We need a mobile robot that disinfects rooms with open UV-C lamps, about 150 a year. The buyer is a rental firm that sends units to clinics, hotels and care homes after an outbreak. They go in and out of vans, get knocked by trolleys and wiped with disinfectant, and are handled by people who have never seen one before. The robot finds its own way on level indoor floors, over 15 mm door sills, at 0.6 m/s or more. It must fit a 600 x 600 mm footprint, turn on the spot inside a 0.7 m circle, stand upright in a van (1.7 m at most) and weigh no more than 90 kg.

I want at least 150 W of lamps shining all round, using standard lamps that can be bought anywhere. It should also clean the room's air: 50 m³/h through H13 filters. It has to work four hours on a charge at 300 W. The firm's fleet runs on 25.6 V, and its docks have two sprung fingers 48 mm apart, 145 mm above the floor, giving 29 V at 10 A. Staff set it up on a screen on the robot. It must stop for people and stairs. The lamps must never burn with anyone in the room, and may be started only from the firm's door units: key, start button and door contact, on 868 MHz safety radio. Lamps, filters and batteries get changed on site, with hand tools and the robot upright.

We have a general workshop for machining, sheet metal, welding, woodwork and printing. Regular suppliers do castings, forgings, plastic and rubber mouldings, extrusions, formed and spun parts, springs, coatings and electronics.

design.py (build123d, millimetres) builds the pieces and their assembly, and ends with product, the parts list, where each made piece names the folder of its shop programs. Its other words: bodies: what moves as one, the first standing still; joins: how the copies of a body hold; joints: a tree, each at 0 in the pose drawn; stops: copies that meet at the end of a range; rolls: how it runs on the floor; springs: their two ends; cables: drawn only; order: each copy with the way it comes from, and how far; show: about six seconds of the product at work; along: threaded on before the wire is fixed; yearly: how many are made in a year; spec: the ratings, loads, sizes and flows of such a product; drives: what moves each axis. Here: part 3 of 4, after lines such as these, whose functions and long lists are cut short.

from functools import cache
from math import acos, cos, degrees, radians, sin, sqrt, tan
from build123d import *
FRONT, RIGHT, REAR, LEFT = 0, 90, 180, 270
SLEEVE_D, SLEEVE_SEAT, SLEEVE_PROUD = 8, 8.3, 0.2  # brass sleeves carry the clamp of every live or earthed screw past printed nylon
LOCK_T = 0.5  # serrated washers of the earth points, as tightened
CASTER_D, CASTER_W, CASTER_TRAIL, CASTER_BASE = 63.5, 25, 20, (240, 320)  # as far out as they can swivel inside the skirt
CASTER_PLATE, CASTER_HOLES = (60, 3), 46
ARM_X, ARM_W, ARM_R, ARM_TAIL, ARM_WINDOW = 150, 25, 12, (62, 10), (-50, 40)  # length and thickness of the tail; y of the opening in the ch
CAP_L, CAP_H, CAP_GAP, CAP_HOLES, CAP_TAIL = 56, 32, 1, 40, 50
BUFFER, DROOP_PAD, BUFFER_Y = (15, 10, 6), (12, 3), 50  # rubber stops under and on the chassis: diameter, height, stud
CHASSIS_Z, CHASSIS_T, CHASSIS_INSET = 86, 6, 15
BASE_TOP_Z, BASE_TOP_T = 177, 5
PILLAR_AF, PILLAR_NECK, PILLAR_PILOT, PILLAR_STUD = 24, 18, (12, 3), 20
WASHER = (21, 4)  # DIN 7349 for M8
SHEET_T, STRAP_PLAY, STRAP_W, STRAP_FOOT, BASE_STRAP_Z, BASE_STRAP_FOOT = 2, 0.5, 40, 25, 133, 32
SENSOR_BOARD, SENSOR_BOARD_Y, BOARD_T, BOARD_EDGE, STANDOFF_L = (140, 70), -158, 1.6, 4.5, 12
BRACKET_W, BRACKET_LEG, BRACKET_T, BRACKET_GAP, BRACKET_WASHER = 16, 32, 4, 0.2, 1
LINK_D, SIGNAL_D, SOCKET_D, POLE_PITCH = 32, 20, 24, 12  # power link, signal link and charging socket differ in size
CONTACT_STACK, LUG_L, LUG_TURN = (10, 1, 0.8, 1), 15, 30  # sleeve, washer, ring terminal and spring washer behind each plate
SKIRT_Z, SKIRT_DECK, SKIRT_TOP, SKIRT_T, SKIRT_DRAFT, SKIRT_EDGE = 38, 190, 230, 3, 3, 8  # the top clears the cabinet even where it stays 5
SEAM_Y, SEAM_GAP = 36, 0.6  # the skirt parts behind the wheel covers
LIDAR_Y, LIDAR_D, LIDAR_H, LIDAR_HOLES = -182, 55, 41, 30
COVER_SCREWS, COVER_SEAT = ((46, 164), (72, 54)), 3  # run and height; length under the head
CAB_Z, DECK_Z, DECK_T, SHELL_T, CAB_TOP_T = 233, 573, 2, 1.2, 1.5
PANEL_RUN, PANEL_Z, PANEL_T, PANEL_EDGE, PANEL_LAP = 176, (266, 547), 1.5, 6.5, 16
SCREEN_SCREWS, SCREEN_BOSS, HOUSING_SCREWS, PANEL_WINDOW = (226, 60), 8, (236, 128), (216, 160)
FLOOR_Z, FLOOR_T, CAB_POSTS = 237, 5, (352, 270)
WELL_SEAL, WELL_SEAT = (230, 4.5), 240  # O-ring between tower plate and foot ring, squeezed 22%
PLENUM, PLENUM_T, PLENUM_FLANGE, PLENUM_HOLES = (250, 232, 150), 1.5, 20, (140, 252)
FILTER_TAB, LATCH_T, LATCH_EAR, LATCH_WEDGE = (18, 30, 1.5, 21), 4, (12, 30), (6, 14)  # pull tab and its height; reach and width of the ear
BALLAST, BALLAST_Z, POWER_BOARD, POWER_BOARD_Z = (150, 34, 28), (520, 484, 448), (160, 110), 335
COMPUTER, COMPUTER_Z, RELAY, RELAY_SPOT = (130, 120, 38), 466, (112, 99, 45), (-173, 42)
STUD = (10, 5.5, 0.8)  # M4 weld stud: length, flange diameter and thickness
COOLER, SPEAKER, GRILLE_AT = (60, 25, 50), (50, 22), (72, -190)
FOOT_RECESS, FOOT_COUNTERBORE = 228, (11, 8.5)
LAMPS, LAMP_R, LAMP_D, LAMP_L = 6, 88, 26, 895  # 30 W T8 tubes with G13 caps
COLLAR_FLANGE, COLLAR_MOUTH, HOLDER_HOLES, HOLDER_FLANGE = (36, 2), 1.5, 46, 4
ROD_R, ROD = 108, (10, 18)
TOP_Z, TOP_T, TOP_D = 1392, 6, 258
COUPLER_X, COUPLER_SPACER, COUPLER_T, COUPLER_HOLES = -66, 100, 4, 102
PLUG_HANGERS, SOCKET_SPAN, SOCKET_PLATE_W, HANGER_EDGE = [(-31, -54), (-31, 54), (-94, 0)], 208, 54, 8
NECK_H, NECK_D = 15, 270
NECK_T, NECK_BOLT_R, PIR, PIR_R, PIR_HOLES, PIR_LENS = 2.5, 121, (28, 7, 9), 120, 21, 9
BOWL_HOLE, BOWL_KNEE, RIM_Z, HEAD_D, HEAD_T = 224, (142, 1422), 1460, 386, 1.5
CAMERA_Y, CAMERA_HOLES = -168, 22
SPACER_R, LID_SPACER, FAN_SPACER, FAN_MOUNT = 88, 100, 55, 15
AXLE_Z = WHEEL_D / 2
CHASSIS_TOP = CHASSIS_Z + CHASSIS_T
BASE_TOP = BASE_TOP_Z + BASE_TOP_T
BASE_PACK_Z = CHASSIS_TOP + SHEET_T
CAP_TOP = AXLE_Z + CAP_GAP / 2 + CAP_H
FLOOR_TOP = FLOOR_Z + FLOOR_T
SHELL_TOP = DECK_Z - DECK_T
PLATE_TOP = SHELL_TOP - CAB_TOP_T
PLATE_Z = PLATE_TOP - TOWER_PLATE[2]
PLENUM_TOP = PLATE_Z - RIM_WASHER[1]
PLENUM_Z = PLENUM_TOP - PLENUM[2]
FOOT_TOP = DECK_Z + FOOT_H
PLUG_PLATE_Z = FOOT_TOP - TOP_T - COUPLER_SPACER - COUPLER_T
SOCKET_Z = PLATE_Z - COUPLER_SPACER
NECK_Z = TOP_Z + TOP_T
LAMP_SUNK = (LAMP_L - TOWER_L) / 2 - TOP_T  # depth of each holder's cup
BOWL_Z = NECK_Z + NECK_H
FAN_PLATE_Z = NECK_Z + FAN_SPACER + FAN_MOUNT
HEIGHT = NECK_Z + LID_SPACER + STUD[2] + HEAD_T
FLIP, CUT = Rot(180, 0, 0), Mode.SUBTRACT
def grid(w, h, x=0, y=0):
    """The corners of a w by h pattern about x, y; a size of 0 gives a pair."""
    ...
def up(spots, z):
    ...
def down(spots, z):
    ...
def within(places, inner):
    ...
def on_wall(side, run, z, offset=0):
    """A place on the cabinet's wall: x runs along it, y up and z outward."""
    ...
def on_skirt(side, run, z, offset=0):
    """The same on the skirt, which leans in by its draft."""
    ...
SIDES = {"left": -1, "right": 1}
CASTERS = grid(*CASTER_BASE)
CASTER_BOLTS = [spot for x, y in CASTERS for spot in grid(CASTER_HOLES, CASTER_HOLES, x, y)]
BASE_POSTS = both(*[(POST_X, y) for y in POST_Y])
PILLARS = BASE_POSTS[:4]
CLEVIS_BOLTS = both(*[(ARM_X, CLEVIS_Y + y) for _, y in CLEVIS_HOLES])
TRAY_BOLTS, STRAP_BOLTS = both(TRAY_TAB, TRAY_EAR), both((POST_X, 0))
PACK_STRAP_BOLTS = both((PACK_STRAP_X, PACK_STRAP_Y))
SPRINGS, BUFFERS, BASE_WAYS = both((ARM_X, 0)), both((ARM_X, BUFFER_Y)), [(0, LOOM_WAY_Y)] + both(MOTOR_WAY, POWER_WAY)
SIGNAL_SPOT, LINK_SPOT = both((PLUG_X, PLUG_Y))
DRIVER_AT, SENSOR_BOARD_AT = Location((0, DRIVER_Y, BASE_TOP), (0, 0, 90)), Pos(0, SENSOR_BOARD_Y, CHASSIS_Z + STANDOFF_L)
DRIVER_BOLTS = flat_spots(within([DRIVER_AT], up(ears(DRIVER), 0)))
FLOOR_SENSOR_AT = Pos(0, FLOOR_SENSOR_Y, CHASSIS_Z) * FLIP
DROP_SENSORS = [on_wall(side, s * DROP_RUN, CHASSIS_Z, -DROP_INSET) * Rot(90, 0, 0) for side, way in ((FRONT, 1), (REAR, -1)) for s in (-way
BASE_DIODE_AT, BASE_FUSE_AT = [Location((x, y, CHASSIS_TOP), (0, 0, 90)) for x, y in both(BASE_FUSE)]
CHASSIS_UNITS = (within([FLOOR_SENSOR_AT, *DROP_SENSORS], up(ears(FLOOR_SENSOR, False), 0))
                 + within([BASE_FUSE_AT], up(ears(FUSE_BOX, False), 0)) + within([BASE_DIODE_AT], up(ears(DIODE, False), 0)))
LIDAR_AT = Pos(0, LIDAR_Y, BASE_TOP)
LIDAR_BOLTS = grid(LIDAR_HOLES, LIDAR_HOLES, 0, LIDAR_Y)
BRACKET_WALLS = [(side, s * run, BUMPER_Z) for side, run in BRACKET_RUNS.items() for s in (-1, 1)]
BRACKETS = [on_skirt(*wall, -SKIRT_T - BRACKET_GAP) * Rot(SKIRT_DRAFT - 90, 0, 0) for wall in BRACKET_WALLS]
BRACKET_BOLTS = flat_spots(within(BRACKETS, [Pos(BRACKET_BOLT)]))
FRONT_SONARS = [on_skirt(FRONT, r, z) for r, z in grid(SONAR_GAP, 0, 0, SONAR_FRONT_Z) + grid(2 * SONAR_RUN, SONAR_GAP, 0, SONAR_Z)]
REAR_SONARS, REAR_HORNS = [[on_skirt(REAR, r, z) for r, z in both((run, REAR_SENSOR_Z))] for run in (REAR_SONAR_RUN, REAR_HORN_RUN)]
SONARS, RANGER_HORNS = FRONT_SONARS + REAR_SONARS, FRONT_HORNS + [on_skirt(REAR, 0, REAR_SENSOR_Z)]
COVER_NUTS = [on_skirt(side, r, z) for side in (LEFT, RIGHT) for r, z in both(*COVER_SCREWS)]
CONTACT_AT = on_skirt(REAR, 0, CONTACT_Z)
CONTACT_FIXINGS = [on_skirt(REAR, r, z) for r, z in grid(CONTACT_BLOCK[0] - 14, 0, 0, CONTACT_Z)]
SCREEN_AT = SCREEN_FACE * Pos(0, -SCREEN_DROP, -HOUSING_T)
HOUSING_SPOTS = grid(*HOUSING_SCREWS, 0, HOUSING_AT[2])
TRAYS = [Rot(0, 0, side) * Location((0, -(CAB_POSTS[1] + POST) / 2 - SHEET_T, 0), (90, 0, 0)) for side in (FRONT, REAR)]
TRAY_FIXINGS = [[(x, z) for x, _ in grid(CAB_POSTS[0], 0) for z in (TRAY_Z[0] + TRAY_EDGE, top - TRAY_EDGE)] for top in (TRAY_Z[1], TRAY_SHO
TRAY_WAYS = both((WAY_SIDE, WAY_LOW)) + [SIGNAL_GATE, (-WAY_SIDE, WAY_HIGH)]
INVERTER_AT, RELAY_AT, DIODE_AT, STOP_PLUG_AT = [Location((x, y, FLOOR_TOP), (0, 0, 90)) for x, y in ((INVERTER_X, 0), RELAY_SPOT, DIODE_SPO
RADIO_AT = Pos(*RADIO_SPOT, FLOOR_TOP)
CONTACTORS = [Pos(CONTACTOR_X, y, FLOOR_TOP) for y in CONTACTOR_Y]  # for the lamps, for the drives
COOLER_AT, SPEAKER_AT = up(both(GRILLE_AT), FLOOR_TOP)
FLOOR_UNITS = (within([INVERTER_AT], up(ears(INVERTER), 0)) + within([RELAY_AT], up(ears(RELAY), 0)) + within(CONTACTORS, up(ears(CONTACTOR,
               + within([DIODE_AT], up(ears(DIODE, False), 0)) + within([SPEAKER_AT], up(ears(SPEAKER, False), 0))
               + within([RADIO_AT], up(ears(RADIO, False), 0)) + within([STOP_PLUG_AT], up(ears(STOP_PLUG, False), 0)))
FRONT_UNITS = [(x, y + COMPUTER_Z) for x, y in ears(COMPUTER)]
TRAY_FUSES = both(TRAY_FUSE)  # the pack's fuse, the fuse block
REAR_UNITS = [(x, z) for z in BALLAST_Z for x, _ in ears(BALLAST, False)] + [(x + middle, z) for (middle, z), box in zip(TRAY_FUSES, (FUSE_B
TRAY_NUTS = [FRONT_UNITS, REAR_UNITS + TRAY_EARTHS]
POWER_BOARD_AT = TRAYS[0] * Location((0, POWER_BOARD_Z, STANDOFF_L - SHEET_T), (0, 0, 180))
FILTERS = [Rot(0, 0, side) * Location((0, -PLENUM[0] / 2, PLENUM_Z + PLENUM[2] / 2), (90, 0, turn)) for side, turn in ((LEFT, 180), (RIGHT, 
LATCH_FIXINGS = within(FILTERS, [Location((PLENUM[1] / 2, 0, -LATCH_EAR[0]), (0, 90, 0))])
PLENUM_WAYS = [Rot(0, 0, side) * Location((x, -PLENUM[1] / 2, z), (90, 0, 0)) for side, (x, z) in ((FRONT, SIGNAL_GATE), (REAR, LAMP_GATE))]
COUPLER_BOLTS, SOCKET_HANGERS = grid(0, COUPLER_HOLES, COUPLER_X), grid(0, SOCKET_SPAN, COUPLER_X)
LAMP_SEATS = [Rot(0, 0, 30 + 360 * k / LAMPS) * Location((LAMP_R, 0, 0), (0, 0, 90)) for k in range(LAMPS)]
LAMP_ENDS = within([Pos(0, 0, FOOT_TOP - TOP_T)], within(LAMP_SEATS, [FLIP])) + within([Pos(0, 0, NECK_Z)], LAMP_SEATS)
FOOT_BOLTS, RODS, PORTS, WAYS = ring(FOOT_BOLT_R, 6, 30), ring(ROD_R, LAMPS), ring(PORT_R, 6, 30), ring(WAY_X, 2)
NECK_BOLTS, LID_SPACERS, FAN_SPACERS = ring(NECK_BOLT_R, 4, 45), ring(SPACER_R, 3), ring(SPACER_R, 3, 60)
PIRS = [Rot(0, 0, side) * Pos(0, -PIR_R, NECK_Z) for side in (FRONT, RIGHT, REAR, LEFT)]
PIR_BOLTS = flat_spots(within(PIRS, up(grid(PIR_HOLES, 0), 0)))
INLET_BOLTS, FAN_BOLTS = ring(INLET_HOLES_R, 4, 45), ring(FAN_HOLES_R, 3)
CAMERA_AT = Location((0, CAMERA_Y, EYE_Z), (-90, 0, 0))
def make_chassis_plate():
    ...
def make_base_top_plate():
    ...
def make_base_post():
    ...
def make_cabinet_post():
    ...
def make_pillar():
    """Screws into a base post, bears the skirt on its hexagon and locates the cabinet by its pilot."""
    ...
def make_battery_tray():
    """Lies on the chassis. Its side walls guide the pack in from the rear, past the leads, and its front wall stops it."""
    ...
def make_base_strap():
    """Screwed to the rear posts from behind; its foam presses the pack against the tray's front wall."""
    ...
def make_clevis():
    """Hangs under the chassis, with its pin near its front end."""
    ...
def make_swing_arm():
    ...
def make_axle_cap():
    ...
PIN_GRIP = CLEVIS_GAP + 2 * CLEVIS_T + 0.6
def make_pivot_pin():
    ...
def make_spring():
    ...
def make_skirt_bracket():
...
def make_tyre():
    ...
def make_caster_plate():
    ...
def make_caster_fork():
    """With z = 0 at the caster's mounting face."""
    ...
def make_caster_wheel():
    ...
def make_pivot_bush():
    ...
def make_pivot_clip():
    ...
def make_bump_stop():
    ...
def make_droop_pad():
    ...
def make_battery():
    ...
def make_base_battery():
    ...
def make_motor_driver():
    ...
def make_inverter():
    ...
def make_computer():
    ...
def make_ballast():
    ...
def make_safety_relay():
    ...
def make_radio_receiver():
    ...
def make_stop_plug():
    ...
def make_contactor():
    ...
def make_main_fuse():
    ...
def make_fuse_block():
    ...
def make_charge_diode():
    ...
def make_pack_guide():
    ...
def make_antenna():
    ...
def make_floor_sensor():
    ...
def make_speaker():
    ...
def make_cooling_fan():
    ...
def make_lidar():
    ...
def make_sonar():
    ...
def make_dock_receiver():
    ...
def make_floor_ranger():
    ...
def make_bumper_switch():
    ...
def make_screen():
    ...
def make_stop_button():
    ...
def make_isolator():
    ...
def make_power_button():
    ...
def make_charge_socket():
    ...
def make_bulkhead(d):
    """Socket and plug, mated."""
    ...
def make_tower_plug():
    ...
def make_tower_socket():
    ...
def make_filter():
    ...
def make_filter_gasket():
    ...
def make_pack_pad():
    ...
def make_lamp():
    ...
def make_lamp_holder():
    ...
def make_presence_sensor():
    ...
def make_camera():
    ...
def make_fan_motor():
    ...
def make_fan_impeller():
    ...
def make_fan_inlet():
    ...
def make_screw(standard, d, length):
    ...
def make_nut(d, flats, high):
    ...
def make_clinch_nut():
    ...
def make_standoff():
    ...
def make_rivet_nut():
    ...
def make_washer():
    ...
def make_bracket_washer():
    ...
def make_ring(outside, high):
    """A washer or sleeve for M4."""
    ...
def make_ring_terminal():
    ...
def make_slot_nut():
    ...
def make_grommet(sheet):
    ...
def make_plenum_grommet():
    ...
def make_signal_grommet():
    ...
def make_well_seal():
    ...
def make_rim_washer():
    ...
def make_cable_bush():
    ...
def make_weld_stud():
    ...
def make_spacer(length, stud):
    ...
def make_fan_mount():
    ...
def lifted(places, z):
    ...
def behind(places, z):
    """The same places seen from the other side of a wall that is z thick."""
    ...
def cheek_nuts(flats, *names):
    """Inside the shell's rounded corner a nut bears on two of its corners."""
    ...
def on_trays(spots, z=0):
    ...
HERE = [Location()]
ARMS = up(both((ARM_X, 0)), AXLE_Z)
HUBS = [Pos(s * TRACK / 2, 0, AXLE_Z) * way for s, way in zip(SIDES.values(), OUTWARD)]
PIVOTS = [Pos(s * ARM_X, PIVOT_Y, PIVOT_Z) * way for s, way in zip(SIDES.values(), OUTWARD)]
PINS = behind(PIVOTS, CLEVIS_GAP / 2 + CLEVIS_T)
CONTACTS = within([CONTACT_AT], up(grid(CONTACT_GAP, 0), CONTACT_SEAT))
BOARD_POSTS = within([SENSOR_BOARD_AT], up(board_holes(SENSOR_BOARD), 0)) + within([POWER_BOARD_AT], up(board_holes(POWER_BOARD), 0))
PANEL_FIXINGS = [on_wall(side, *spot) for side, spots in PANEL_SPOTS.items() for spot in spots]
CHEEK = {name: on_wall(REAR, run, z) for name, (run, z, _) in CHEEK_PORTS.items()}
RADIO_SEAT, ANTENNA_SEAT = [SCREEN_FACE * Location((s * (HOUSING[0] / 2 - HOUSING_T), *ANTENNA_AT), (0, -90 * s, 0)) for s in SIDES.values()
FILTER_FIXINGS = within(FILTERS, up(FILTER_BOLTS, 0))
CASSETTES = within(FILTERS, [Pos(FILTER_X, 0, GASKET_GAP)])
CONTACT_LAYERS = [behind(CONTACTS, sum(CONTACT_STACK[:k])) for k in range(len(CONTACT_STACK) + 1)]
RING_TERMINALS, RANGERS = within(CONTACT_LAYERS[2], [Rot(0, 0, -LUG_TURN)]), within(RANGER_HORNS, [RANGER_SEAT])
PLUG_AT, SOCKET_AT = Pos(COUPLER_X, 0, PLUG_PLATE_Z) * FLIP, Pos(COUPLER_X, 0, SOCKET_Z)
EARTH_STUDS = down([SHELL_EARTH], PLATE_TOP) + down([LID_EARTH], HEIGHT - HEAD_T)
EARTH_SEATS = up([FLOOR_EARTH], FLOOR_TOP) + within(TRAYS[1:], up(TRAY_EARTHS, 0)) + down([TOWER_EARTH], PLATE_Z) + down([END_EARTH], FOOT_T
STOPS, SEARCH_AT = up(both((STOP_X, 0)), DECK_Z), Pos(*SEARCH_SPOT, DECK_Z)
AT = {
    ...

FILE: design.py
    "Pivot bush": within(PIVOTS, [Pos(0, 0, ARM_W / 2), FLIP * Pos(0, 0, ARM_W / 2)]), "Pivot clip": lifted(PINS, -PIN_GRIP - 1.025),
    "Spring": up(SPRINGS, CAP_TOP), "Spring seat nut": up(SPRINGS, BASE_TOP), "Bump stop": up(BUFFERS, CHASSIS_Z), "Droop pad": down(BUFFERS, CHASSIS_TOP),
    "Hub": HUBS, "Hub bearing": within(HUBS, [Pos(0, 0, -22), Pos(0, 0, 11)]),
    "Caster plate": up(CASTERS, CHASSIS_Z), "Caster fork": up(CASTERS, CHASSIS_Z), "Caster wheel": [Location((x, y - CASTER_TRAIL, CASTER_D / 2), (0, 90, 0)) for x, y in CASTERS],
    "Motor driver": [DRIVER_AT], "Sensor board": [SENSOR_BOARD_AT], "Floor sensor": [FLOOR_SENSOR_AT], "Standoff": lifted(BOARD_POSTS, -STANDOFF_L), "Lidar": [LIDAR_AT],
    "Drop sensor": DROP_SENSORS, "Base grommet": up(BASE_WAYS, BASE_TOP), "Charge diode": [BASE_DIODE_AT, DIODE_AT],
    "Skirt bracket": BRACKETS, "Bracket washer": down(BRACKET_BOLTS, CHASSIS_Z - BRACKET_T),
    "Bracket nut": behind([on_skirt(*wall) for wall in BRACKET_WALLS], SKIRT_T + BRACKET_GAP + BRACKET_T),
    "Front skirt": HERE, "Rear skirt": HERE, "Wheel cover": [Rot(0, 0, 180), Location()],
    "Rivet nut": COVER_NUTS + CONTACT_FIXINGS, "Bumper": HERE, "Bumper switch": HERE, "Sonar": SONARS, "Horn": REAR_HORNS, "Dock receiver": lifted(REAR_HORNS, -4),
    "Ranger horn": RANGER_HORNS, "Floor ranger": RANGERS,
    "Contact block": [CONTACT_AT], "Contact plate": CONTACTS, "Contact sleeve": CONTACT_LAYERS[0], "Contact washer": CONTACT_LAYERS[1], "Ring terminal": RING_TERMINALS,
    "Spring washer": CONTACT_LAYERS[3], "Contact nut": CONTACT_LAYERS[4],
    "Cabinet floor": [Pos(0, 0, FLOOR_Z)], "Washer": up(PILLARS, FLOOR_TOP), "Cabinet post": up(grid(*CAB_POSTS), FLOOR_TOP), "Pack strap": [Pos(0, 0, FLOOR_TOP)],
    "Link plug": up([LINK_SPOT], FLOOR_TOP), "Link nut": down([LINK_SPOT], FLOOR_Z), "Signal plug": up([SIGNAL_SPOT], FLOOR_TOP), "Signal nut": down([SIGNAL_SPOT], FLOOR_Z),
    "Plug nut": cheek_nuts(27, "Charge socket"), "Radio receiver": [RADIO_AT], "Radio antenna": [RADIO_SEAT], "Stop plug": [STOP_PLUG_AT],

    "Inverter": [INVERTER_AT], "Contactor": CONTACTORS, "Main fuse": [BASE_FUSE_AT, TRAYS[1] * Pos(TRAY_FUSES[0])], "Fuse block": [TRAYS[1] * Pos(TRAY_FUSES[1])], "Cooling fan": [COOLER_AT], "Speaker": [SPEAKER_AT],
    "Computer tray": TRAYS[:1], "Ballast tray": TRAYS[1:], "Slot nut": on_trays(TRAY_FIXINGS, -SHEET_T), "Tray grommet": on_trays([TRAY_WAYS]), "Tray nut": behind(on_trays(TRAY_NUTS), SHEET_T),
    "Computer": [TRAYS[0] * Pos(0, COMPUTER_Z)], "Safety relay": [RELAY_AT], "Ballast": [TRAYS[1] * Pos(0, z) for z in BALLAST_Z], "Power board": [POWER_BOARD_AT],
    "Tower plate": [Pos(0, 0, PLATE_Z)], "Plenum": [Pos(0, 0, PLENUM_Z)], "Plenum nut": behind(FILTER_FIXINGS + LATCH_FIXINGS, PLENUM_T), "Signal grommet": PLENUM_WAYS[:1], "Plenum grommet": PLENUM_WAYS[1:],
    "Plenum gasket": [Pos(0, 0, PLENUM_TOP)], "Rim washer": up(grid(*PLENUM_HOLES), PLENUM_TOP), "Well seal": [Pos(0, 0, (PLATE_TOP + DECK_Z) / 2)],
    "Filter": CASSETTES, "Filter gasket": CASSETTES, "Filter holder": FILTERS, "Filter latch": FILTERS, "Earth stud": EARTH_STUDS[:1], "Earth nut": lifted(EARTH_STUDS, STUD[2] + LOCK_T),
    "Lock washer": EARTH_SEATS + lifted(EARTH_STUDS, STUD[2]) + up(NECK_BOLTS, BOWL_Z + HEAD_T), "Bowl sleeve": up(NECK_BOLTS, NECK_Z),
    "Coupler spacer": down(SOCKET_HANGERS, PLATE_Z) + down(PLUG_HANGERS, FOOT_TOP - TOP_T), "Socket plate": [Pos(0, 0, SOCKET_Z - COUPLER_T)], "Tower socket": [SOCKET_AT],
    "Plug plate": [Pos(0, 0, PLUG_PLATE_Z)], "Tower plug": [PLUG_AT],
    "Cabinet shell": HERE, "Cabinet top": [Pos(0, 0, PLATE_TOP)], "Deck": [Pos(0, 0, SHELL_TOP)], "Deck side": [Location((0, 0, SHELL_TOP), (0, 0, turn)) for turn in (180, 0)],
    "Shell nut": behind(PANEL_FIXINGS, SHELL_T + 0.02),
    "Stop button": STOPS, "Search button": [SEARCH_AT], "Switch nut": behind([*STOPS, SEARCH_AT], DECK_Z - PLATE_TOP) + cheek_nuts(25, "Isolator", "Reset button", "Power button"),
    "Front panel": HERE, "Screen housing": HERE, "Screen": [SCREEN_AT], "Antenna": [ANTENNA_SEAT], "Rear door": [Rot(0, 0, REAR)], **{name: [at] for name, at in CHEEK.items()},
    "Foot ring": [Pos(0, 0, DECK_Z)], "Column": [Pos(0, 0, FOOT_TOP)], "Guard rod": [Rot(0, 0, 360 * k / LAMPS) * Pos(ROD_R, 0, FOOT_TOP) for k in range(LAMPS)],
    "Top plate": [Pos(0, 0, TOP_Z)], "Cable bush": down(WAYS, FOOT_TOP - TOP_T) + up(WAYS, NECK_Z),
    "Lamp collar": LAMP_ENDS, "Lamp holder": LAMP_ENDS, "Lamp": lifted(LAMP_SEATS, FOOT_TOP - TOP_T - LAMP_SUNK),
    "Presence sensor": PIRS, "Neck ring": [Pos(0, 0, NECK_Z)], "Bowl": [Pos(0, 0, BOWL_Z)], "Fan inlet": [Pos(0, 0, NECK_Z)], "Fan spacer": up(FAN_SPACERS, NECK_Z),
    "Fan mount": up(FAN_SPACERS, NECK_Z + FAN_SPACER), "Fan plate": [Pos(0, 0, FAN_PLATE_Z)], "Fan motor": [Pos(0, 0, FAN_PLATE_Z)], "Fan impeller": [Pos(0, 0, FAN_PLATE_Z)],
    "Lid spacer": up(LID_SPACERS, NECK_Z), "Lid stud": down(LID_SPACERS, HEIGHT - HEAD_T) + EARTH_STUDS[1:], "Lid": [Pos(0, 0, HEIGHT)], "Camera mount": [Pos(0, 0, HEIGHT)], "Camera": [CAMERA_AT],
}
HUB_FIXED, HUB_TURNING = ("Hub axle", "Hub stator", "Hub winding", "Hub encoder", "Hub bearing inner"), ("Hub drum", "Hub magnets", "Hub cover", "Tyre", "Hub bearing outer")
AT |= {name: AT["Hub bearing" if "bearing" in name else "Hub"] for name in HUB_FIXED + HUB_TURNING}

SCREWS = {  # standard, diameter, length, places; all in metal take medium thread locker, but for the panel, latch and strap screws, and those that carry current, which have locking washers
    "Caster screw": ("ISO7380", 6, 10, down(CASTER_BOLTS, CHASSIS_Z - CASTER_PLATE[1])),
    "Post screw": ("ISO7380", 8, 20, down(BASE_POSTS, CHASSIS_Z) + up(BASE_POSTS[4:], BASE_TOP) + down(grid(*CAB_POSTS), FLOOR_Z)),
    "Clevis screw": ("ISO4762", 5, 12, up(CLEVIS_BOLTS, CHASSIS_TOP)),
    "Cap screw": ("ISO4762", 6, 45, within(ARMS, up(grid(0, CAP_HOLES), CAP_TOP - AXLE_Z))),
    "Spring seat screw": ("ISO4762", 10, 16, up(SPRINGS, CAP_TOP) + down(SPRINGS, BASE_TOP_Z)),
    "Battery tray screw": ("ISO7380", 5, 8, up(TRAY_BOLTS, BASE_PACK_Z)),
    "Strap screw": ("ISO7380", 5, 8, lifted(AT["Strap nut"], SHEET_T) + up(PACK_STRAP_BOLTS, FLOOR_TOP + SHEET_T)),
    "Bracket screw": ("ISO7380", 5, 10, lifted(AT["Bracket washer"], BRACKET_WASHER)),
    "Unit screw": ("ISO7380", 4, 6, lifted(CHASSIS_UNITS + FLOOR_UNITS + on_trays([FRONT_UNITS, REAR_UNITS]), 2)),
    "Driver screw": ("ISO7380", 4, 8, up(DRIVER_BOLTS, BASE_TOP + 2)),
    "Earth screw": ("ISO7380", 4, 8, lifted(EARTH_SEATS, LOCK_T)),
    "Coupler screw": ("ISO7380", 4, 10, within([SOCKET_AT, PLUG_AT], up(grid(0, COUPLER_HOLES), COUPLER_T)) + lifted(AT["Coupler spacer"], COUPLER_SPACER + COUPLER_T)),
    "Board screw": ("ISO7380", 3, 6, lifted(BOARD_POSTS, BOARD_T)),
    "Lidar screw": ("ISO7380", 3, 10, down(LIDAR_BOLTS, BASE_TOP_Z)),
    "Skirt screw": ("ISO7380", 4, 10, [on_skirt(*wall) for wall in BRACKET_WALLS]),
    "Cover screw": ("ISO7380", 3, 10, lifted(COVER_NUTS + CONTACT_FIXINGS, 0.8 + COVER_SEAT)),
    "Contact screw": ("ISO10642", 4, 25, lifted(CONTACTS, 4)),
    "Cabinet bolt": ("ISO4762", 8, 20, up(PILLARS, FLOOR_TOP + WASHER[1])),
    "Cooling fan screw": ("ISO4762", 4, 30, within([COOLER_AT], up(grid(COOLER[2], COOLER[2]), COOLER[1]))),
    "Tray screw": ("ISO7380", 5, 10, on_trays(TRAY_FIXINGS)),
    "Plenum screw": ("ISO7380", 4, 10, down(grid(*PLENUM_HOLES), PLENUM_TOP - PLENUM_T)),
    "Filter screw": ("ISO7380", 4, 6, lifted(FILTER_FIXINGS, SHEET_T)),
    "Latch screw": ("ISO4762", 4, 10, lifted(LATCH_FIXINGS, LATCH_T)),
    "Tower plate screw": ("ISO10642", 8, 25, up(grid(*CAB_POSTS), PLATE_TOP)),
    "Screen screw": ("TAPPING", 2.9, 9.5, within([SCREEN_AT], down(grid(*SCREEN_SCREWS), -SCREEN_BOSS - 2.5))),
    "Housing screw": ("TAPPING", 2.9, 9.5, behind([on_wall(FRONT, *spot) for spot in HOUSING_SPOTS], 0)),
    "Panel screw": ("ISO7380", 4, 6, lifted(PANEL_FIXINGS, PANEL_T)),
    "Tower screw": ("ISO4762", 5, 16, down(RODS + PORTS, FOOT_TOP - TOP_T) + up(RODS + PORTS, NECK_Z)),
    "Holder screw": ("ISO4762", 3, 10, within(LAMP_ENDS, up(grid(HOLDER_HOLES, 0), HOLDER_FLANGE))),
    "Foot bolt": ("ISO4762", 6, 20, up(FOOT_BOLTS, FOOT_TOP - FOOT_COUNTERBORE[1])),
    "Sensor screw": ("ISO7380", 3, 14, up(PIR_BOLTS, NECK_Z + PIR[2])),
    "Inlet screw": ("ISO7380", 3, 6, up(INLET_BOLTS, NECK_Z + 1.5)),
    "Bowl screw": ("ISO7380", 4, 22, up(NECK_BOLTS, BOWL_Z + HEAD_T + LOCK_T)),
    "Fan screw": ("ISO7380", 4, 6, up(FAN_BOLTS + FAN_SPACERS, FAN_PLATE_Z + SHEET_T)),
    "Camera screw": ("TAPPING", 2.9, 9.5, within([CAMERA_AT], up(grid(CAMERA_HOLES, 0), 2))),
    "Lid screw": ("ISO7380", 4, 12, down(LID_SPACERS, TOP_Z)),
}
AT |= {name: screw[3] for name, screw in SCREWS.items()}


def copies(name, piece=None):
    return [at * (piece or make_screw(*SCREWS[name][:3])) for at in AT[name]]


if __name__ == "__main__":
    assembly = Compound(children=[
        *copies("Chassis plate", make_chassis_plate()),  # Chassis plate
        *copies("Base post", make_base_post()),  # Base post
        *copies("Base top plate", make_base_top_plate()),  # Base top plate
        *copies("Pillar", make_pillar()),  # Pillar
        *copies("Battery tray", make_battery_tray()),  # Battery tray
        *copies("Base strap", make_base_strap()),  # Base strap
        *copies("Strap nut", make_slot_nut()),  # Strap nut
        *copies("Base battery", make_base_battery()),  # Base battery
        *copies("Pack guide", make_pack_guide()),  # Pack guide
        *copies("Battery", make_battery()),  # Battery
        *copies("Pack pad", make_pack_pad()),  # Pack pad
        *copies("Clevis", make_clevis()),  # Clevis
        *copies("Swing arm", make_swing_arm()),  # Swing arm
        *copies("Axle cap", make_axle_cap()),  # Axle cap
        *copies("Pivot pin", make_pivot_pin()),  # Pivot pin
        *copies("Pivot bush", make_pivot_bush()),  # Pivot bush
        *copies("Pivot clip", make_pivot_clip()),  # Pivot clip
        *copies("Spring", make_spring()),  # Spring
        *copies("Spring seat nut", make_nut(10, 16, 8.4)),  # Spring seat nut
        *copies("Bump stop", make_bump_stop()),  # Bump stop
        *copies("Droop pad", make_droop_pad()),  # Droop pad
        *copies("Hub axle", make_hub_axle()),  # Hub axle
        *copies("Hub stator", make_hub_stator()),  # Hub stator
        *copies("Hub winding", make_hub_winding()),  # Hub winding
        *copies("Hub encoder", make_hub_encoder()),  # Hub encoder
        *copies("Hub bearing inner", make_hub_bearing_inner()),  # Hub bearing inner
        *copies("Hub bearing outer", make_hub_bearing_outer()),  # Hub bearing outer
        *copies("Hub magnets", make_hub_magnets()),  # Hub magnets
        *copies("Hub drum", make_hub_drum()),  # Hub drum
        *copies("Hub cover", make_hub_cover()),  # Hub cover
        *copies("Tyre", make_tyre()),  # Tyre
        *copies("Caster plate", make_caster_plate()),  # Caster plate
        *copies("Caster fork", make_caster_fork()),  # Caster fork
        *copies("Caster wheel", make_caster_wheel()),  # Caster wheel
        *copies("Motor driver", make_motor_driver()),  # Motor driver
        *copies("Sensor board", make_sensor_board()),  # Sensor board
        *copies("Floor sensor", make_floor_sensor()),  # Floor sensor
        *copies("Drop sensor", make_floor_sensor()),  # Drop sensor
        *copies("Base grommet", make_grommet(BASE_TOP_T)),  # Base grommet
        *copies("Standoff", make_standoff()),  # Standoff
        *copies("Lidar", make_lidar()),  # Lidar
        *copies("Skirt bracket", make_skirt_bracket()),  # Skirt bracket
        *copies("Bracket nut", make_clinch_nut()),  # Bracket nut
        *copies("Bracket washer", make_bracket_washer()),  # Bracket washer
        *copies("Front skirt", make_front_skirt()),  # Front skirt
        *copies("Rear skirt", make_rear_skirt()),  # Rear skirt
        *copies("Wheel cover", make_wheel_cover()),  # Wheel cover
        *copies("Rivet nut", make_rivet_nut()),  # Rivet nut
        *copies("Bumper", make_bumper()),  # Bumper
        *copies("Bumper switch", make_bumper_switch()),  # Bumper switch
        *copies("Sonar", make_sonar()),  # Sonar
        *copies("Horn", make_horn()),  # Horn
        *copies("Dock receiver", make_dock_receiver()),  # Dock receiver
        *copies("Ranger horn", make_ranger_horn()),  # Ranger horn
        *copies("Floor ranger", make_floor_ranger()),  # Floor ranger
        *copies("Contact block", make_contact_block()),  # Contact block
        *copies("Contact plate", make_contact_plate()),  # Contact plate
        *copies("Contact sleeve", make_ring(SLEEVE_D, CONTACT_STACK[0])),  # Contact sleeve
        *copies("Contact washer", make_ring(12, CONTACT_STACK[1])),  # Contact washer
        *copies("Ring terminal", make_ring_terminal()),  # Ring terminal
        *copies("Spring washer", make_ring(9, CONTACT_STACK[3])),  # Spring washer
        *copies("Contact nut", make_nut(4, 7, 3.2)),  # Contact nut
        *copies("Cabinet floor", make_cabinet_floor()),  # Cabinet floor
        *copies("Washer", make_washer()),  # Washer
        *copies("Cabinet post", make_cabinet_post()),  # Cabinet post
        *copies("Pack strap", make_pack_strap()),  # Pack strap
        *copies("Link plug", make_bulkhead(LINK_D)),  # Link plug
        *copies("Link nut", make_nut(LINK_D, 36, 4)),  # Link nut
        *copies("Signal plug", make_bulkhead(SIGNAL_D)),  # Signal plug
        *copies("Signal nut", make_nut(SIGNAL_D, 24, 4)),  # Signal nut
        *copies("Plug nut", make_nut(SOCKET_D, 27, 4)),  # Plug nut
        *copies("Inverter", make_inverter()),  # Inverter
        *copies("Contactor", make_contactor()),  # Contactor
        *copies("Main fuse", make_main_fuse()),  # Main fuse
        *copies("Fuse block", make_fuse_block()),  # Fuse block
        *copies("Charge diode", make_charge_diode()),  # Charge diode
        *copies("Cooling fan", make_cooling_fan()),  # Cooling fan
        *copies("Speaker", make_speaker()),  # Speaker
        *copies("Computer tray", make_computer_tray()),  # Computer tray
        *copies("Ballast tray", make_ballast_tray()),  # Ballast tray
        *copies("Slot nut", make_slot_nut()),  # Slot nut
        *copies("Tray nut", make_clinch_nut()),  # Tray nut
        *copies("Tray grommet", make_grommet(SHEET_T)),  # Tray grommet
        *copies("Computer", make_computer()),  # Computer
        *copies("Safety relay", make_safety_relay()),  # Safety relay
        *copies("Radio receiver", make_radio_receiver()),  # Radio receiver
        *copies("Stop plug", make_stop_plug()),  # Stop plug
        *copies("Ballast", make_ballast()),  # Ballast
        *copies("Power board", make_power_board()),  # Power board
        *copies("Tower plate", make_tower_plate()),  # Tower plate
        *copies("Plenum", make_plenum()),  # Plenum
        *copies("Plenum nut", make_clinch_nut()),  # Plenum nut
        *copies("Plenum grommet", make_plenum_grommet()),  # Plenum grommet
        *copies("Signal grommet", make_signal_grommet()),  # Signal grommet
        *copies("Plenum gasket", make_plenum_gasket()),  # Plenum gasket
        *copies("Rim washer", make_rim_washer()),  # Rim washer
        *copies("Well seal", make_well_seal()),  # Well seal
        *copies("Filter", make_filter()),  # Filter
        *copies("Filter gasket", make_filter_gasket()),  # Filter gasket
        *copies("Filter latch", make_filter_latch()),  # Filter latch
        *copies("Filter holder", make_filter_holder()),  # Filter holder
        *copies("Cabinet shell", make_cabinet_shell()),  # Cabinet shell
        *copies("Cabinet top", make_cabinet_top()),  # Cabinet top
        *copies("Deck", make_deck()),  # Deck
        *copies("Deck side", make_deck_side()),  # Deck side
        *copies("Earth stud", make_weld_stud()),  # Earth stud
        *copies("Earth nut", make_nut(4, 7, 3.2)),  # Earth nut
        *copies("Lock washer", make_ring(8, LOCK_T)),  # Lock washer
        *copies("Shell nut", make_clinch_nut()),  # Shell nut
        *copies("Stop button", make_stop_button()),  # Stop button
        *copies("Search button", make_power_button()),  # Search button
        *copies("Switch nut", make_nut(22, 25, 4)),  # Switch nut
        *copies("Front panel", make_front_panel()),  # Front panel
        *copies("Screen housing", make_screen_housing()),  # Screen housing
        *copies("Screen", make_screen()),  # Screen
        *copies("Antenna", make_antenna()),  # Antenna
        *copies("Radio antenna", make_antenna()),  # Radio antenna
        *copies("Rear door", make_rear_door()),  # Rear door
        *copies("Isolator", make_isolator()),  # Isolator
        *copies("Power button", make_power_button()),  # Power button
        *copies("Reset button", make_power_button()),  # Reset button
        *copies("Charge socket", make_charge_socket()),  # Charge socket
        *copies("Foot ring", make_foot_ring()),  # Foot ring
        *copies("Coupler spacer", make_spacer(COUPLER_SPACER, True)),  # Coupler spacer
        *copies("Socket plate", make_socket_plate()),  # Socket plate
        *copies("Tower socket", make_tower_socket()),  # Tower socket
        *copies("Plug plate", make_plug_plate()),  # Plug plate
        *copies("Tower plug", make_tower_plug()),  # Tower plug
        *copies("Column", make_column()),  # Column
        *copies("Guard rod", make_guard_rod()),  # Guard rod
        *copies("Top plate", make_top_plate()),  # Top plate
        *copies("Cable bush", make_cable_bush()),  # Cable bush
        *copies("Lamp collar", make_lamp_collar()),  # Lamp collar
        *copies("Lamp holder", make_lamp_holder()),  # Lamp holder
        *copies("Lamp", make_lamp()),  # Lamp
        *copies("Presence sensor", make_presence_sensor()),  # Presence sensor
        *copies("Neck ring", make_neck_ring()),  # Neck ring
        *copies("Bowl sleeve", make_ring(SLEEVE_D, NECK_H)),  # Bowl sleeve
        *copies("Bowl", make_bowl()),  # Bowl
        *copies("Fan inlet", make_fan_inlet()),  # Fan inlet
        *copies("Fan spacer", make_spacer(FAN_SPACER, True)),  # Fan spacer
        *copies("Fan mount", make_fan_mount()),  # Fan mount
        *copies("Fan plate", make_fan_plate()),  # Fan plate
        *copies("Fan motor", make_fan_motor()),  # Fan motor
        *copies("Fan impeller", make_fan_impeller()),  # Fan impeller
        *copies("Lid spacer", make_spacer(LID_SPACER, False)),  # Lid spacer
        *copies("Lid stud", make_weld_stud()),  # Lid stud
        *copies("Lid", make_lid()),  # Lid
        *copies("Camera mount", make_camera_mount()),  # Camera mount
        *copies("Camera", make_camera()),  # Camera
        *copies("Caster screw"),  # Caster screw
        *copies("Post screw"),  # Post screw
        *copies("Clevis screw"),  # Clevis screw
        *copies("Cap screw"),  # Cap screw
        *copies("Spring seat screw"),  # Spring seat screw
        *copies("Battery tray screw"),  # Battery tray screw
        *copies("Strap screw"),  # Strap screw
        *copies("Bracket screw"),  # Bracket screw
        *copies("Unit screw"),  # Unit screw
        *copies("Driver screw"),  # Driver screw
        *copies("Coupler screw"),  # Coupler screw
        *copies("Earth screw"),  # Earth screw
        *copies("Board screw"),  # Board screw
        *copies("Lidar screw"),  # Lidar screw
        *copies("Skirt screw"),  # Skirt screw
        *copies("Cover screw"),  # Cover screw
        *copies("Contact screw"),  # Contact screw
        *copies("Cabinet bolt"),  # Cabinet bolt
        *copies("Cooling fan screw"),  # Cooling fan screw
        *copies("Tray screw"),  # Tray screw
        *copies("Plenum screw"),  # Plenum screw
        *copies("Filter screw"),  # Filter screw
        *copies("Latch screw"),  # Latch screw
        *copies("Tower plate screw"),  # Tower plate screw
        *copies("Screen screw"),  # Screen screw
        *copies("Housing screw"),  # Housing screw
        *copies("Panel screw"),  # Panel screw
        *copies("Tower screw"),  # Tower screw
        *copies("Holder screw"),  # Holder screw
        *copies("Foot bolt"),  # Foot bolt
        *copies("Sensor screw"),  # Sensor screw
        *copies("Inlet screw"),  # Inlet screw
        *copies("Bowl screw"),  # Bowl screw
        *copies("Fan screw"),  # Fan screw
        *copies("Camera screw"),  # Camera screw
        *copies("Lid screw"),  # Lid screw
    ])


# ---- The product

STEEL, SHEET_STEEL, PLATE, SHEET, PROFILE = "mild steel S235", "steel DC01", "aluminium 6061-T6", "aluminium 5052-H32", "aluminium 6063-T6"
WHITE, BLUE, DECK_BLUE, BLACK, ZINC, BARE = "#f2f2ee paint", "#10249a paint", "#1c10d8 paint", "dark grey paint", "zinc steel", "aluminium"
MADE = {
    "Chassis plate": (STEEL, BLACK), "Base post": (PROFILE, BARE), "Base top plate": (SHEET, BARE), "Pillar": ("free-cutting steel 11SMnPb30", ZINC),
    "Battery tray": (SHEET_STEEL, BLACK), "Base strap": (SHEET_STEEL, ZINC), "Clevis": (STEEL, ZINC), "Swing arm": (STEEL, ZINC), "Axle cap": (STEEL, ZINC),
    "Pivot pin": ("stainless steel 303", "stainless steel"), "Spring": ("spring steel", "blackened steel"), "Sensor board": ("FR4", "green plastic"), "Skirt bracket": (STEEL, ZINC),
    "Front skirt": ("ASA", "#f2f2ee plastic"), "Rear skirt": ("ASA", "#f2f2ee plastic"),
    "Wheel cover": ("PA12", BLUE), "Bumper": ("rubber EPDM", "black rubber"), "Horn": ("PA12", "#f2f2ee plastic"),
    "Contact block": ("PA12", "black plastic"), "Contact plate": ("copper", "nickel"), "Cabinet floor": (STEEL, WHITE), "Cabinet post": (PROFILE, BARE), "Pack strap": (SHEET_STEEL, ZINC),
    "Computer tray": (SHEET_STEEL, ZINC), "Ballast tray": (SHEET_STEEL, ZINC), "Power board": ("FR4", "green plastic"), "Tower plate": (PLATE, BARE), "Plenum": (SHEET, BARE),
    "Filter holder": (SHEET, BARE), "Filter latch": ("PA12", "grey plastic"), "Cabinet shell": (SHEET_STEEL, WHITE), "Cabinet top": (SHEET_STEEL, WHITE), "Deck": (SHEET, DECK_BLUE), "Front panel": (SHEET, BLUE),
    "Screen housing": ("PA12", BLUE), "Rear door": (SHEET, WHITE), "Foot ring": (PLATE, WHITE), "Column": (PROFILE, "polished aluminium"), "Guard rod": (PROFILE, "polished aluminium"),
    "Top plate": (PLATE, WHITE), "Lamp collar": (PLATE, "polished aluminium"), "Neck ring": ("PA12", "#0c1470 paint"), "Bowl": (SHEET, WHITE), "Fan plate": (SHEET, BARE),
    "Lid": (SHEET, WHITE), "Camera mount": ("PA12", "grey plastic"), "Deck side": (SHEET, DECK_BLUE), "Plenum gasket": ("foam", "black rubber"),
    "Ranger horn": ("PA12", "#f2f2ee plastic"), "Plug plate": (STEEL, ZINC), "Socket plate": (STEEL, ZINC),
}


def thread(male, d, pitch, z0, z1, spots=((0, 0),)):
    return [{"male": male, "d": d, "pitch": pitch, "from": [x, y, z0], "to": [x, y, z1]} for x, y in spots]


def unit(name, grams, finish="black plastic", material=None, threads=None, **more):
    return {"bought": name, "grams": grams, "finish": finish, **({"material": material} if material else {}), **({"threads": threads} if threads else {}), **more}


HUB = "servo hub motor 6.5 inch 24 V 6 A, 6 N m rated, 18 N m peak, 160 rpm, with 4096 magnetic encoder, IP65"
CASTER, FAN = "swivel plate caster 63.5 mm, polyurethane, 50 kg", "brushless fan motor with centrifugal impeller 120 mm, 24 V 20 W, speed input, 120 m3/h in free air"
CASSETTE = "H13 filter cassette 230 x 110 x 30 with foam gasket and pull tab"
CELLS = ("LiFePO4 battery pack 25.6 V 30 Ah, 50 A, with thermistor, common-port protection board that cuts charge and discharge and limits balancing current to 10 A, "
         "and coulomb-counting gauge with isolated RS-485 port")
COUPLER = "of a floating blind-mate docking connector: 24 poles 250 V 10 A, a separate module of 12 signal poles, an earth that makes first, and two coded guide pins"
BOUGHT = {
    "Hub axle": unit(HUB, 170, "steel", "steel"), "Hub stator": unit(HUB, 1050, "steel", "steel"), "Hub winding": unit(HUB, 390, "copper", "copper"), "Hub encoder": unit(HUB, 15, "green plastic"),
    "Hub bearing inner": unit(HUB, 14, "steel", "steel"), "Hub bearing outer": unit(HUB, 26, "steel", "steel"), "Hub magnets": unit(HUB, 470, "steel", "steel"),
    "Hub drum": unit(HUB, 520, "aluminium", "aluminium"), "Hub cover": unit(HUB, 200, "aluminium", "aluminium"), "Tyre": unit(HUB, 855, "black rubber"),
    "Caster plate": unit(CASTER, 130, ZINC, "steel"), "Caster fork": unit(CASTER, 120, ZINC, "steel"), "Caster wheel": unit(CASTER, 80, "grey rubber"),
    "Pivot bush": unit("flanged plain bush 10 x 12 x 10, sintered bronze", 4, "bronze", "sintered bronze"), "Pivot clip": {"bought": "DIN6799 8", "flexible": True},
    "Bump stop": unit("rubber buffer 15 x 10 with M4 stud", 5, "black rubber", "rubber", thread(True, 4, 0.7, 0, BUFFER[2])), "Droop pad": {"bought": f"FOOT {DROOP_PAD[0]}x{DROOP_PAD[1]}"},
    "Battery": unit(CELLS, 7200, "#2a4fa0 plastic"), "Base battery": unit("flat " + CELLS, 7200, "#2a4fa0 plastic"),
    "Pack pad": unit("self-adhesive foam strip 40 x 5", 4, "black rubber", "foam"), "Pack guide": unit("self-adhesive polyethylene slide strip 20 x 2.5", 12, "white plastic"),
    "Motor driver": unit("two-channel servo driver 24 V, 15 A rated and 30 A peak a channel, RS-485, inputs for ramped stop and limited speed, shorts the phases when unpowered", 420, "black paint", "aluminium"),
    "Floor sensor": unit("optical floor and drop sensor 5 V with red lamp", 15), "Lidar": unit("laser scanner 360 degrees, 30 m, 5 V 2 W, with switched outputs for a far and a near protective field", 105, threads=thread(False, 3, 0.5, 0, 7, grid(LIDAR_HOLES, LIDAR_HOLES))),
    "Drop sensor": unit("infrared drop sensor 5 V", 15), "Floor ranger": unit("time-of-flight range sensor 5 V, 2 m, 50 Hz", 3, "white plastic"), "Base grommet": unit("grommet 26 for 5 mm plate", 4, "black rubber", "rubber"),
    "Sonar": unit("ultrasonic sensor 40 kHz 5 V in a barbed rubber collar", 6, "black rubber", "rubber"), "Dock receiver": unit("infrared receiver 38 kHz 5 V", 1, "white plastic"),
    "Bumper switch": unit("ribbon contact switch 8 x 2, 24 V, with 8.2 kilohm end resistor", 12, "yellow rubber", "rubber"), "Standoff": {"bought": f"STANDOFF M3x{STANDOFF_L}"},
    "Bracket nut": {"bought": "CLINCH M4"}, "Plenum nut": {"bought": "CLINCH M4"}, "Shell nut": {"bought": "CLINCH M4"}, "Tray nut": {"bought": "CLINCH M4"}, "Earth nut": {"bought": "ISO4032 M4"}, "Contact nut": {"bought": "ISO4032 M4"},
    "Spring seat nut": {"bought": "ISO4032 M10"}, "Bracket washer": {"bought": "ISO7089 M5"}, "Washer": unit("heavy washer DIN 7349, 8.4 x 21 x 4", 9, ZINC, "steel"),
    "Rivet nut": unit("blind rivet nut M3", 1, "aluminium", "aluminium", thread(False, 3, 0.5, 0.8, -7)),
    **{name: unit("slot 8 spring-ball T-nut M5", 9, ZINC, "steel", thread(False, 5, 0.8, -0.3, -7.5)) for name in ("Slot nut", "Strap nut")},
    "Link plug": unit("keyed bulkhead power plug and socket M32, 4 poles, 50 A", 90, threads=thread(True, LINK_D, 1.5, 0, -13)),
    "Signal plug": unit("keyed and screened bulkhead signal plug and socket M20, 19 poles, 2 A", 40, "nickel", threads=thread(True, SIGNAL_D, 1.5, 0, -13)),
    "Link nut": unit("panel nut M32 x 1.5", 9, "nickel", "brass", thread(False, LINK_D, 1.5, 0, 4)), "Signal nut": unit("panel nut M20 x 1.5", 6, "nickel", "brass", thread(False, SIGNAL_D, 1.5, 0, 4)),

    "Plug nut": unit("panel nut M24 x 1", 6, "nickel", "brass", thread(False, SOCKET_D, 1, 0, 4)), "Stop plug": unit("keyed and latching 8-pole plug and flanged socket, 24 V 5 A", 25),
    "Tower plug": unit("plug " + COUPLER, 90, "grey plastic"), "Tower socket": unit("socket " + COUPLER, 110, "grey plastic"),
    "Coupler spacer": unit(f"hexagon spacer M4 x {COUPLER_SPACER} with stud", 42, ZINC, "steel", thread(True, 4, 0.7, 0, -TOP_T) + thread(False, 4, 0.7, COUPLER_SPACER, COUPLER_SPACER - 10)),
    "Contact sleeve": unit("spacer sleeve 4.3 x 8 x 10, nickel-plated brass", 3, "nickel", "brass"), "Bowl sleeve": unit("spacer sleeve 4.3 x 8 x 15, nickel-plated brass", 4.5, "nickel", "brass"),
    "Contact washer": unit("large washer DIN 9021, 4.3 x 12 x 1, nickel-plated brass", 0.8, "nickel", "brass"), "Ring terminal": unit("crimp ring terminal M4, 2.5 mm2, tinned copper", 1.5, "nickel", "copper"),
    "Spring washer": unit("conical spring washer DIN 6796, 4.3 x 9 x 1", 0.4, ZINC, "steel"), "Lock washer": unit("serrated lock washer DIN 6798 A 4.3", 0.1, ZINC, "steel"),
    "Switch nut": unit("panel nut M22 x 1", 5, "nickel", "brass", thread(False, 22, 1, 0, 4)),
    "Stop button": unit("low emergency stop switch 22 mm, two NC contacts, 24 V 5 A", 45, "#c01830 plastic", threads=thread(True, 22, 1, 0, -13)),
    "Isolator": unit("two-pole battery isolator switch 48 V 63 A", 90, "red plastic", threads=thread(True, 22, 1, 0, -13)),
    "Power button": unit("latching push switch 22 mm, 24 V 5 A", 25, "stainless steel", threads=thread(True, 22, 1, 0, -13)),
    "Reset button": unit("momentary push switch 22 mm, 24 V 5 A", 25, "blue plastic", threads=thread(True, 22, 1, 0, -13)),
    "Search button": unit("momentary push switch 22 mm with steel head marked SEARCH, 24 V 5 A", 25, "stainless steel", threads=thread(True, 22, 1, 0, -13)),
    "Charge socket": unit("keyed charging socket 29 V 10 A", 30, threads=thread(True, SOCKET_D, 1, 0, -13)),
    "Inverter": unit("enclosed sine inverter 24 V to 230 V, 300 W, with remote enable, earthed neutral, 30 mA RCD and 2 A breaker", 1100, "aluminium", "aluminium"),
    "Contactor": unit("two-pole contactor 24 V coil, 40 A at 24 V DC or 230 V AC, with mirror contact", 190), "Main fuse": unit("MIDI fuse 30 A in a covered holder", 40),
    "Fuse block": unit("covered three-way fuse block 32 V, with fuses 30 A, 20 A and 5 A", 60), "Charge diode": unit("ideal-diode module 40 V with 15 A electronic fuse and an open-collector output for input present", 30),
    "Cooling fan": unit("fan 60 mm 12 V 2 W", 55), "Speaker": unit("loudspeaker 50 mm 8 ohm 3 W", 45),
    "Computer": unit("fanless computer 12 V 15 W with Ethernet, Wi-Fi, two RS-485 ports, DALI port and isolated inputs", 800, "black paint", "aluminium"), "Antenna": unit("self-adhesive Wi-Fi antenna 2.4 and 5 GHz", 2),
    "Safety relay": unit("programmable two-channel safety relay 24 V, 20 inputs, with timers, monitored reset, safety-edge and feedback inputs, and separate outputs for drives, lamps and status", 260, "yellow plastic"),
    "Radio receiver": unit("two-channel safety radio receiver 868 MHz 24 V, paired with its door unit (key switch, start button, door contact); its outputs open 0.5 s after the link is lost", 70, "yellow plastic"),
    "Radio antenna": unit("self-adhesive antenna 868 MHz", 2),
    "Ballast": unit("enclosed electronic DALI ballast 230 V, 2 x 30 W", 190, "white plastic"), "Screen": unit("touch screen 10 inch 12 V 6 W", 620, "#24243a plastic"),
    "Tray grommet": unit("grommet 26 for 2 mm sheet", 3, "black rubber", "rubber"), "Plenum grommet": unit("membrane sealing grommet 26 for thirteen leads", 4, "black rubber", "rubber"),
    "Signal grommet": unit("membrane sealing grommet 26 for three leads", 4, "black rubber", "rubber"), "Well seal": {"bought": "ORING {}x{}".format(*WELL_SEAL)},
    "Rim washer": unit("heavy washer DIN 7349, 5.3 x 15 x 2", 2, ZINC, "steel"),
    "Filter": unit(CASSETTE, 170, "white plastic"), "Filter gasket": unit(CASSETTE, 2, "black rubber", "foam"), "Cable bush": unit("rubber cable bush 16 for 6 mm plate", 1, "black rubber", "rubber"),
    "Earth stud": unit("weld stud M4 x 10, steel", 1, "copper", "steel", thread(True, 4, 0.7, STUD[2], STUD[0])),
    "Lid stud": unit("weld stud M4 x 10, aluminium", 0.4, BARE, "aluminium", thread(True, 4, 0.7, STUD[2], STUD[0])),
    "Lamp": unit("germicidal UV-C lamp T8 30 W 254 nm, G13, ozone-free", 140, "#eaf6ff plastic", "glass"), "Lamp holder": unit("G13 end-cap lamp holder with flange and sprung contact plate, 2 mm travel, UV-resistant, 250 V 2 A", 32, "white plastic"),
    "Presence sensor": unit("passive infrared presence sensor 24 V with black lens, 120 degrees, aimed 30 degrees down, NC contact", 4), "Camera": unit("USB camera module 5 V", 6),
    "Fan motor": unit(FAN, 190, "black paint", "aluminium", thread(False, 4, 0.7, 0, -5.5, FAN_BOLTS)), "Fan impeller": unit(FAN, 170), "Fan inlet": unit("inlet ring 80 mm", 30),
    "Fan spacer": unit(f"hexagon spacer M4 x {FAN_SPACER}", 24, "nickel", "brass", thread(True, 4, 0.7, 0, -TOP_T) + thread(False, 4, 0.7, FAN_SPACER, FAN_SPACER - 10)),
    "Lid spacer": unit(f"hexagon spacer M4 x {LID_SPACER}", 45, "nickel", "brass", thread(False, 4, 0.7, 0, 10) + thread(False, 4, 0.7, LID_SPACER, LID_SPACER - 10)),
    "Fan mount": unit("rubber mount 12 x 15, M4", 6, "black rubber", "rubber", thread(True, 4, 0.7, 0, -8) + thread(False, 4, 0.7, FAN_MOUNT, FAN_MOUNT - 5.5)),
    **{name: {"bought": f"{standard} {'M' * (standard != 'TAPPING')}{d}x{length}"} for name, (standard, d, length, _) in SCREWS.items()},
}
PIECES = {name: {"folder": name.lower().replace(" ", "_"), "material": material, "finish": finish} for name, (material, finish) in MADE.items()} | BOUGHT
PIECES["Panel screw"]["finish"] = PIECES["Skirt screw"]["finish"] = "stainless steel"
PIECES["Pillar"]["threads"] = thread(True, 8, 1.25, -3, -PILLAR_STUD)
PIECES["Base post"]["threads"] = thread(False, 8, 1.25, 0, 20) + thread(False, 8, 1.25, BASE_TOP_Z - CHASSIS_TOP, BASE_TOP_Z - CHASSIS_TOP - 20)
UP, DOWN = [0, 0, 1], [0, 0, -1]


def named(name, first=1, last=None):
    return [f"{name}-{k}" for k in range(first, (last or len(AT[name])) + 1)]


def on_side(name, k):
    """The copies of the left (0) or right (1) running gear."""
    count = len(AT[name]) // 2
    return named(name, k * count + 1, (k + 1) * count)


def joined(pieces, others, how):
    return [[a, others[k * len(others) // len(pieces)], how] for k, a in enumerate(pieces)]


def put(names, way=UP, travel=60):
    return [{"put": named(names) if isinstance(names, str) and names in AT else [names] if isinstance(names, str) else names, "from": way, "travel": travel}]


def axis(at):
    return [round(v, 4) for v in Plane(at).z_dir]


def drive(name, first=1, last=None, travel=None):
    """Each copy comes in along its own axis; those that share one go in together."""
    ways = {}
    for copy, at in zip(named(name, first, last), AT[name][first - 1:last]):
        ways.setdefault(tuple(axis(at)), []).append(copy)
    return [{"put": names, "from": list(way), "travel": travel or (SCREWS[name][2] + 3 if name in SCREWS else 15)} for way, names in ways.items()]


def group(name, steps, way=UP, travel=60):
    return [{"group": name, "steps": steps}, *put("@" + name, way, travel)]


def running_gear(k, side):
    """The arm is pinned from below; the motor is laid in its seat from above."""
    arm = group(side + " arm", put(on_side("Swing arm", k)) + drive("Pivot bush", 2 * k + 1, 2 * k + 2), DOWN, 60)
    motor = put([copy for name in HUB_FIXED + HUB_TURNING for copy in on_side(name, k)], UP, 120) + put(on_side("Axle cap", k)) + drive("Cap screw", 2 * k + 1, 2 * k + 2)
    return arm + put(on_side("Pivot pin", k), [-SIDES[side], 0, 0], 45) + put(on_side("Pivot clip", k), UP, 15) + motor + drive("Spring seat screw", k + 1, k + 1)


def caster(k):
    return put([f"Caster {part}-{k}" for part in ("plate", "fork", "wheel")], DOWN, 20)


def horn(k):
    return group(f"horn {k}", put(f"Horn-{k}") + put(f"Dock receiver-{k}", [-v for v in axis(REAR_HORNS[k - 1])], 12), axis(REAR_HORNS[k - 1]), 20)


def rangers(first, last):
    """Each horn goes in from outside, and its ranger from inside."""
    return drive("Ranger horn", first, last) + [step for k in range(first, last + 1) for step in put(f"Floor ranger-{k}", [-v for v in axis(RANGERS[k - 1])], 12)]


def earth(first, last):
    return drive("Lock washer", first, last) + drive("Earth screw", first, last)


def rivet_nuts(rear):
    return [copy for copy, at in zip(named("Rivet nut"), AT["Rivet nut"]) if (at.position.Y > SEAM_Y) == rear]


def set_nuts(rear):
    return [step for k, copy in enumerate(named("Rivet nut"), 1) if copy in rivet_nuts(rear) for step in drive("Rivet nut", k, k)]


def cassette(k, side):
    """It backs off the ramp, lifts its foam clear of the plenum, and slides out."""
    return [{"put": [f"Filter-{k}", f"Filter gasket-{k}"], "path": [[0, 10, 0], [2 * SIDES[side], 0, 0], [0, 350, 0]]}]


FORWARD, BACK = [0, -1, 0], [0, 1, 0]
CHASSIS_SCREWS, FLOOR_SCREWS = len(CHASSIS_UNITS), len(CHASSIS_UNITS + FLOOR_UNITS)
TRAY_SCREWS, STUD_WASHER = FLOOR_SCREWS + len(FRONT_UNITS), len(EARTH_SEATS) + 1
ORDER = [
    # Base
    *put("Chassis plate"), *put(named("Standoff", 1, 4), DOWN, 15), *put("Bump stop", DOWN, 12), *put("Droop pad"), *put("Clevis", DOWN), *drive("Clevis screw"),
    *[step for k in range(1, 5) for step in group(f"bracket {k}", put(f"Skirt bracket-{k}") + drive("Bracket nut", k, k), DOWN, 30)], *drive("Bracket washer"), *drive("Bracket screw"),
    *[step for k in range(1, 5) for step in caster(k)], *drive("Caster screw", travel=90),
    *running_gear(0, "left"), *running_gear(1, "right"), *put("Base post"), *drive("Post screw", 1, 6),
    *put("Strap nut", UP, 70), *put("Battery tray"), *drive("Battery tray screw"),
    *put("Main fuse-1"), *put("Charge diode-1"), *put("Floor sensor", DOWN, 20), *put("Drop sensor", DOWN, 20), *drive("Unit screw", 1, CHASSIS_SCREWS),
    *put("Sensor board"), *drive("Board screw", 1, 4), *put("Spring"),
    *group("base top", put("Base top plate") + put("Pack guide", DOWN, 10) + drive("Spring seat screw", 3) + drive("Spring seat nut") + drive("Base grommet") + put("Lidar") + drive("Lidar screw")
           + put("Motor driver") + drive("Driver screw")), *drive("Post screw", 7, 8), *put("Pillar", UP, 25),
    # Cabinet
    *group("cabinet frame", put("Cabinet floor") + put("Cabinet post") + drive("Post screw", 9) + put("Link plug", UP, 30) + put("Signal plug", UP, 30)
           + drive("Link nut", travel=25) + drive("Signal nut", travel=25), UP, 40), *put("Washer"), *drive("Cabinet bolt"),
    *put("Inverter"), *put("Safety relay"), *put("Contactor"), *put("Charge diode-2"), *put("Speaker"), *put("Radio receiver"), *put("Stop plug"), *drive("Unit screw", CHASSIS_SCREWS + 1, FLOOR_SCREWS),
    *put("Cooling fan"), *drive("Cooling fan screw"), *put("Battery"), *group("pack strap", put("Pack strap") + put("Pack pad-2", DOWN, 150), UP, 150), *drive("Strap screw", 3),
    *put(named("Slot nut")[::2], UP, 300), *put(named("Slot nut")[1::2], UP, 180),
    *group("computer tray", put("Computer tray") + drive("Tray nut", 1, len(FRONT_UNITS)) + put(named("Standoff", 5), BACK, 15) + drive("Tray grommet") + drive("Computer")
           + drive("Unit screw", FLOOR_SCREWS + 1, TRAY_SCREWS) + drive("Power board") + drive("Board screw", 5), UP, 320), *drive("Tray screw", 1, 4),
    *group("ballast tray", put("Ballast tray") + drive("Tray nut", len(FRONT_UNITS) + 1) + drive("Ballast") + drive("Main fuse", 2) + drive("Fuse block")
           + drive("Unit screw", TRAY_SCREWS + 1), BACK, 120), *drive("Tray screw", 5),
    *group("air box", put("Plenum") + drive("Plenum nut") + drive("Plenum grommet") + drive("Signal grommet") + drive("Filter holder", travel=40) + drive("Filter screw") + put("Plenum gasket") + put("Rim washer")
           + group("tower plate", put("Tower plate") + earth(5, 5) + drive("Coupler spacer", 1, 2)
                   + group("tower socket", put("Socket plate") + drive("Tower socket", travel=40) + drive("Coupler screw", 1, 2), DOWN, 20) + drive("Coupler screw", 5, 6), UP, 140)
           + drive("Plenum screw"), UP, 180), *drive("Tower plate screw"), *earth(1, 3),
    *group("shell", put("Cabinet shell") + put("Cabinet top") + drive("Earth stud") + drive("Lock washer", STUD_WASHER, STUD_WASHER) + drive("Earth nut", 1, 1) + drive("Shell nut")
           + put("Deck") + put("Deck side") + drive("Stop button", travel=40) + drive("Search button", travel=40) + [step for name in CHEEK for step in drive(name, travel=40)] + drive("Switch nut", travel=40)
           + drive("Plug nut", travel=35), UP, 350), *earth(4, 4), *put("Well seal"),
    # Tower and head: the tower is wired to its plug on the bench
    *group("tower", put("Foot ring") + put("Column") + put("Guard rod") + drive("Tower screw", 1, 12) + put("Top plate") + drive("Tower screw", 13) + earth(6, 7) + drive("Cable bush")
           + drive("Lamp collar", travel=30) + drive("Lamp holder", 1, 6) + drive("Holder screw", 1, 12) + drive("Coupler spacer", 3)
           + group("tower plug", put("Plug plate") + drive("Tower plug", travel=20) + drive("Coupler screw", 3, 4), DOWN, 20) + drive("Coupler screw", 7), UP, 130),
    *[{"put": [copy], "path": [[0, 0, 30], [x, y, 0]]} for copy, (x, y) in zip(named("Foot bolt"), FOOT_BOLTS)],
    *put("Presence sensor"), *drive("Sensor screw"), *put("Neck ring"), *put("Bowl sleeve"), *put("Bowl"), *drive("Lock washer", STUD_WASHER + 2), *drive("Bowl screw"),
    *put("Fan inlet"), *drive("Inlet screw"), *put("Fan spacer"), *put("Fan mount"),
    *group("fan", put("Fan plate") + put(["Fan motor-1", "Fan impeller-1"], DOWN) + drive("Fan screw", 1, 3)), *drive("Fan screw", 4),
    # What comes off in service goes on last: at the rear and the front, ...
    *cassette(1, "left"), *cassette(2, "right"), *put("Filter latch", BACK, 130), *drive("Latch screw"), *put("Rear door", BACK, 60),
    *group("screen", put("Screen housing") + put(["Antenna-1", "Radio antenna-1"], [-v for v in axis(SCREEN_AT)], 30) + put("Screen", [-v for v in axis(SCREEN_AT)]) + drive("Screen screw") + put("Front panel", BACK)
           + drive("Housing screw"), FORWARD, 60), *drive("Panel screw"),
    # ... round the base, the pack first and each skirt half plugged in before it slides home, ...
    *put("Base battery", BACK, 350), *group("base strap", put("Base strap") + put("Pack pad-1", FORWARD, 90), BACK, 120), *drive("Strap screw", 1, 2),
    *group("rear skirt", put("Rear skirt") + set_nuts(True) + drive("Sonar", len(FRONT_SONARS) + 1) + horn(1) + horn(2) + rangers(4, 4)
           + group("contacts", put("Contact block") + drive("Contact plate") + drive("Contact screw") + drive("Contact sleeve", travel=25), axis(CONTACT_AT), 30)
           + [step for name in ("Contact washer", "Ring terminal", "Spring washer", "Contact nut") for step in drive(name)], BACK, 220),
    *group("front skirt", put("Front skirt") + set_nuts(False) + drive("Sonar", 1, len(FRONT_SONARS)) + rangers(1, 3)
           + group("bumper", put("Bumper") + put("Bumper switch", BACK, 110), FORWARD, 110), FORWARD, 300),
    *drive("Skirt screw"), *put("Wheel cover-1", [-1, 0, 0], 20), *put("Wheel cover-2", [1, 0, 0], 20), *drive("Cover screw"),
    # ... and from above
    *put("Lamp", UP, LAMP_L), *drive("Lamp holder", 7, travel=LAMP_SUNK + 15), *drive("Holder screw", 13),
    *group("lid", put("Lid") + drive("Lid stud") + drive("Lock washer", STUD_WASHER + 1, STUD_WASHER + 1) + drive("Earth nut", 2) + put("Lid spacer", DOWN, 15) + put("Camera mount", BACK, 30) + put("Camera", BACK, 30) + drive("Camera screw"), UP, 110),
    *[{"put": [copy], "path": [[0, 0, -20], [-y / 4, x / 4, 0], [x, y, 0]]} for copy, (x, y) in zip(named("Lid screw"), LID_SPACERS)],
]

CASTER_NAMES = [f"{end} {side} caster" for side in SIDES for end in ("front", "rear")]
BODIES, JOINTS = {"frame": ["Chassis plate-1"], "fan": ["Fan impeller-1"]}, []
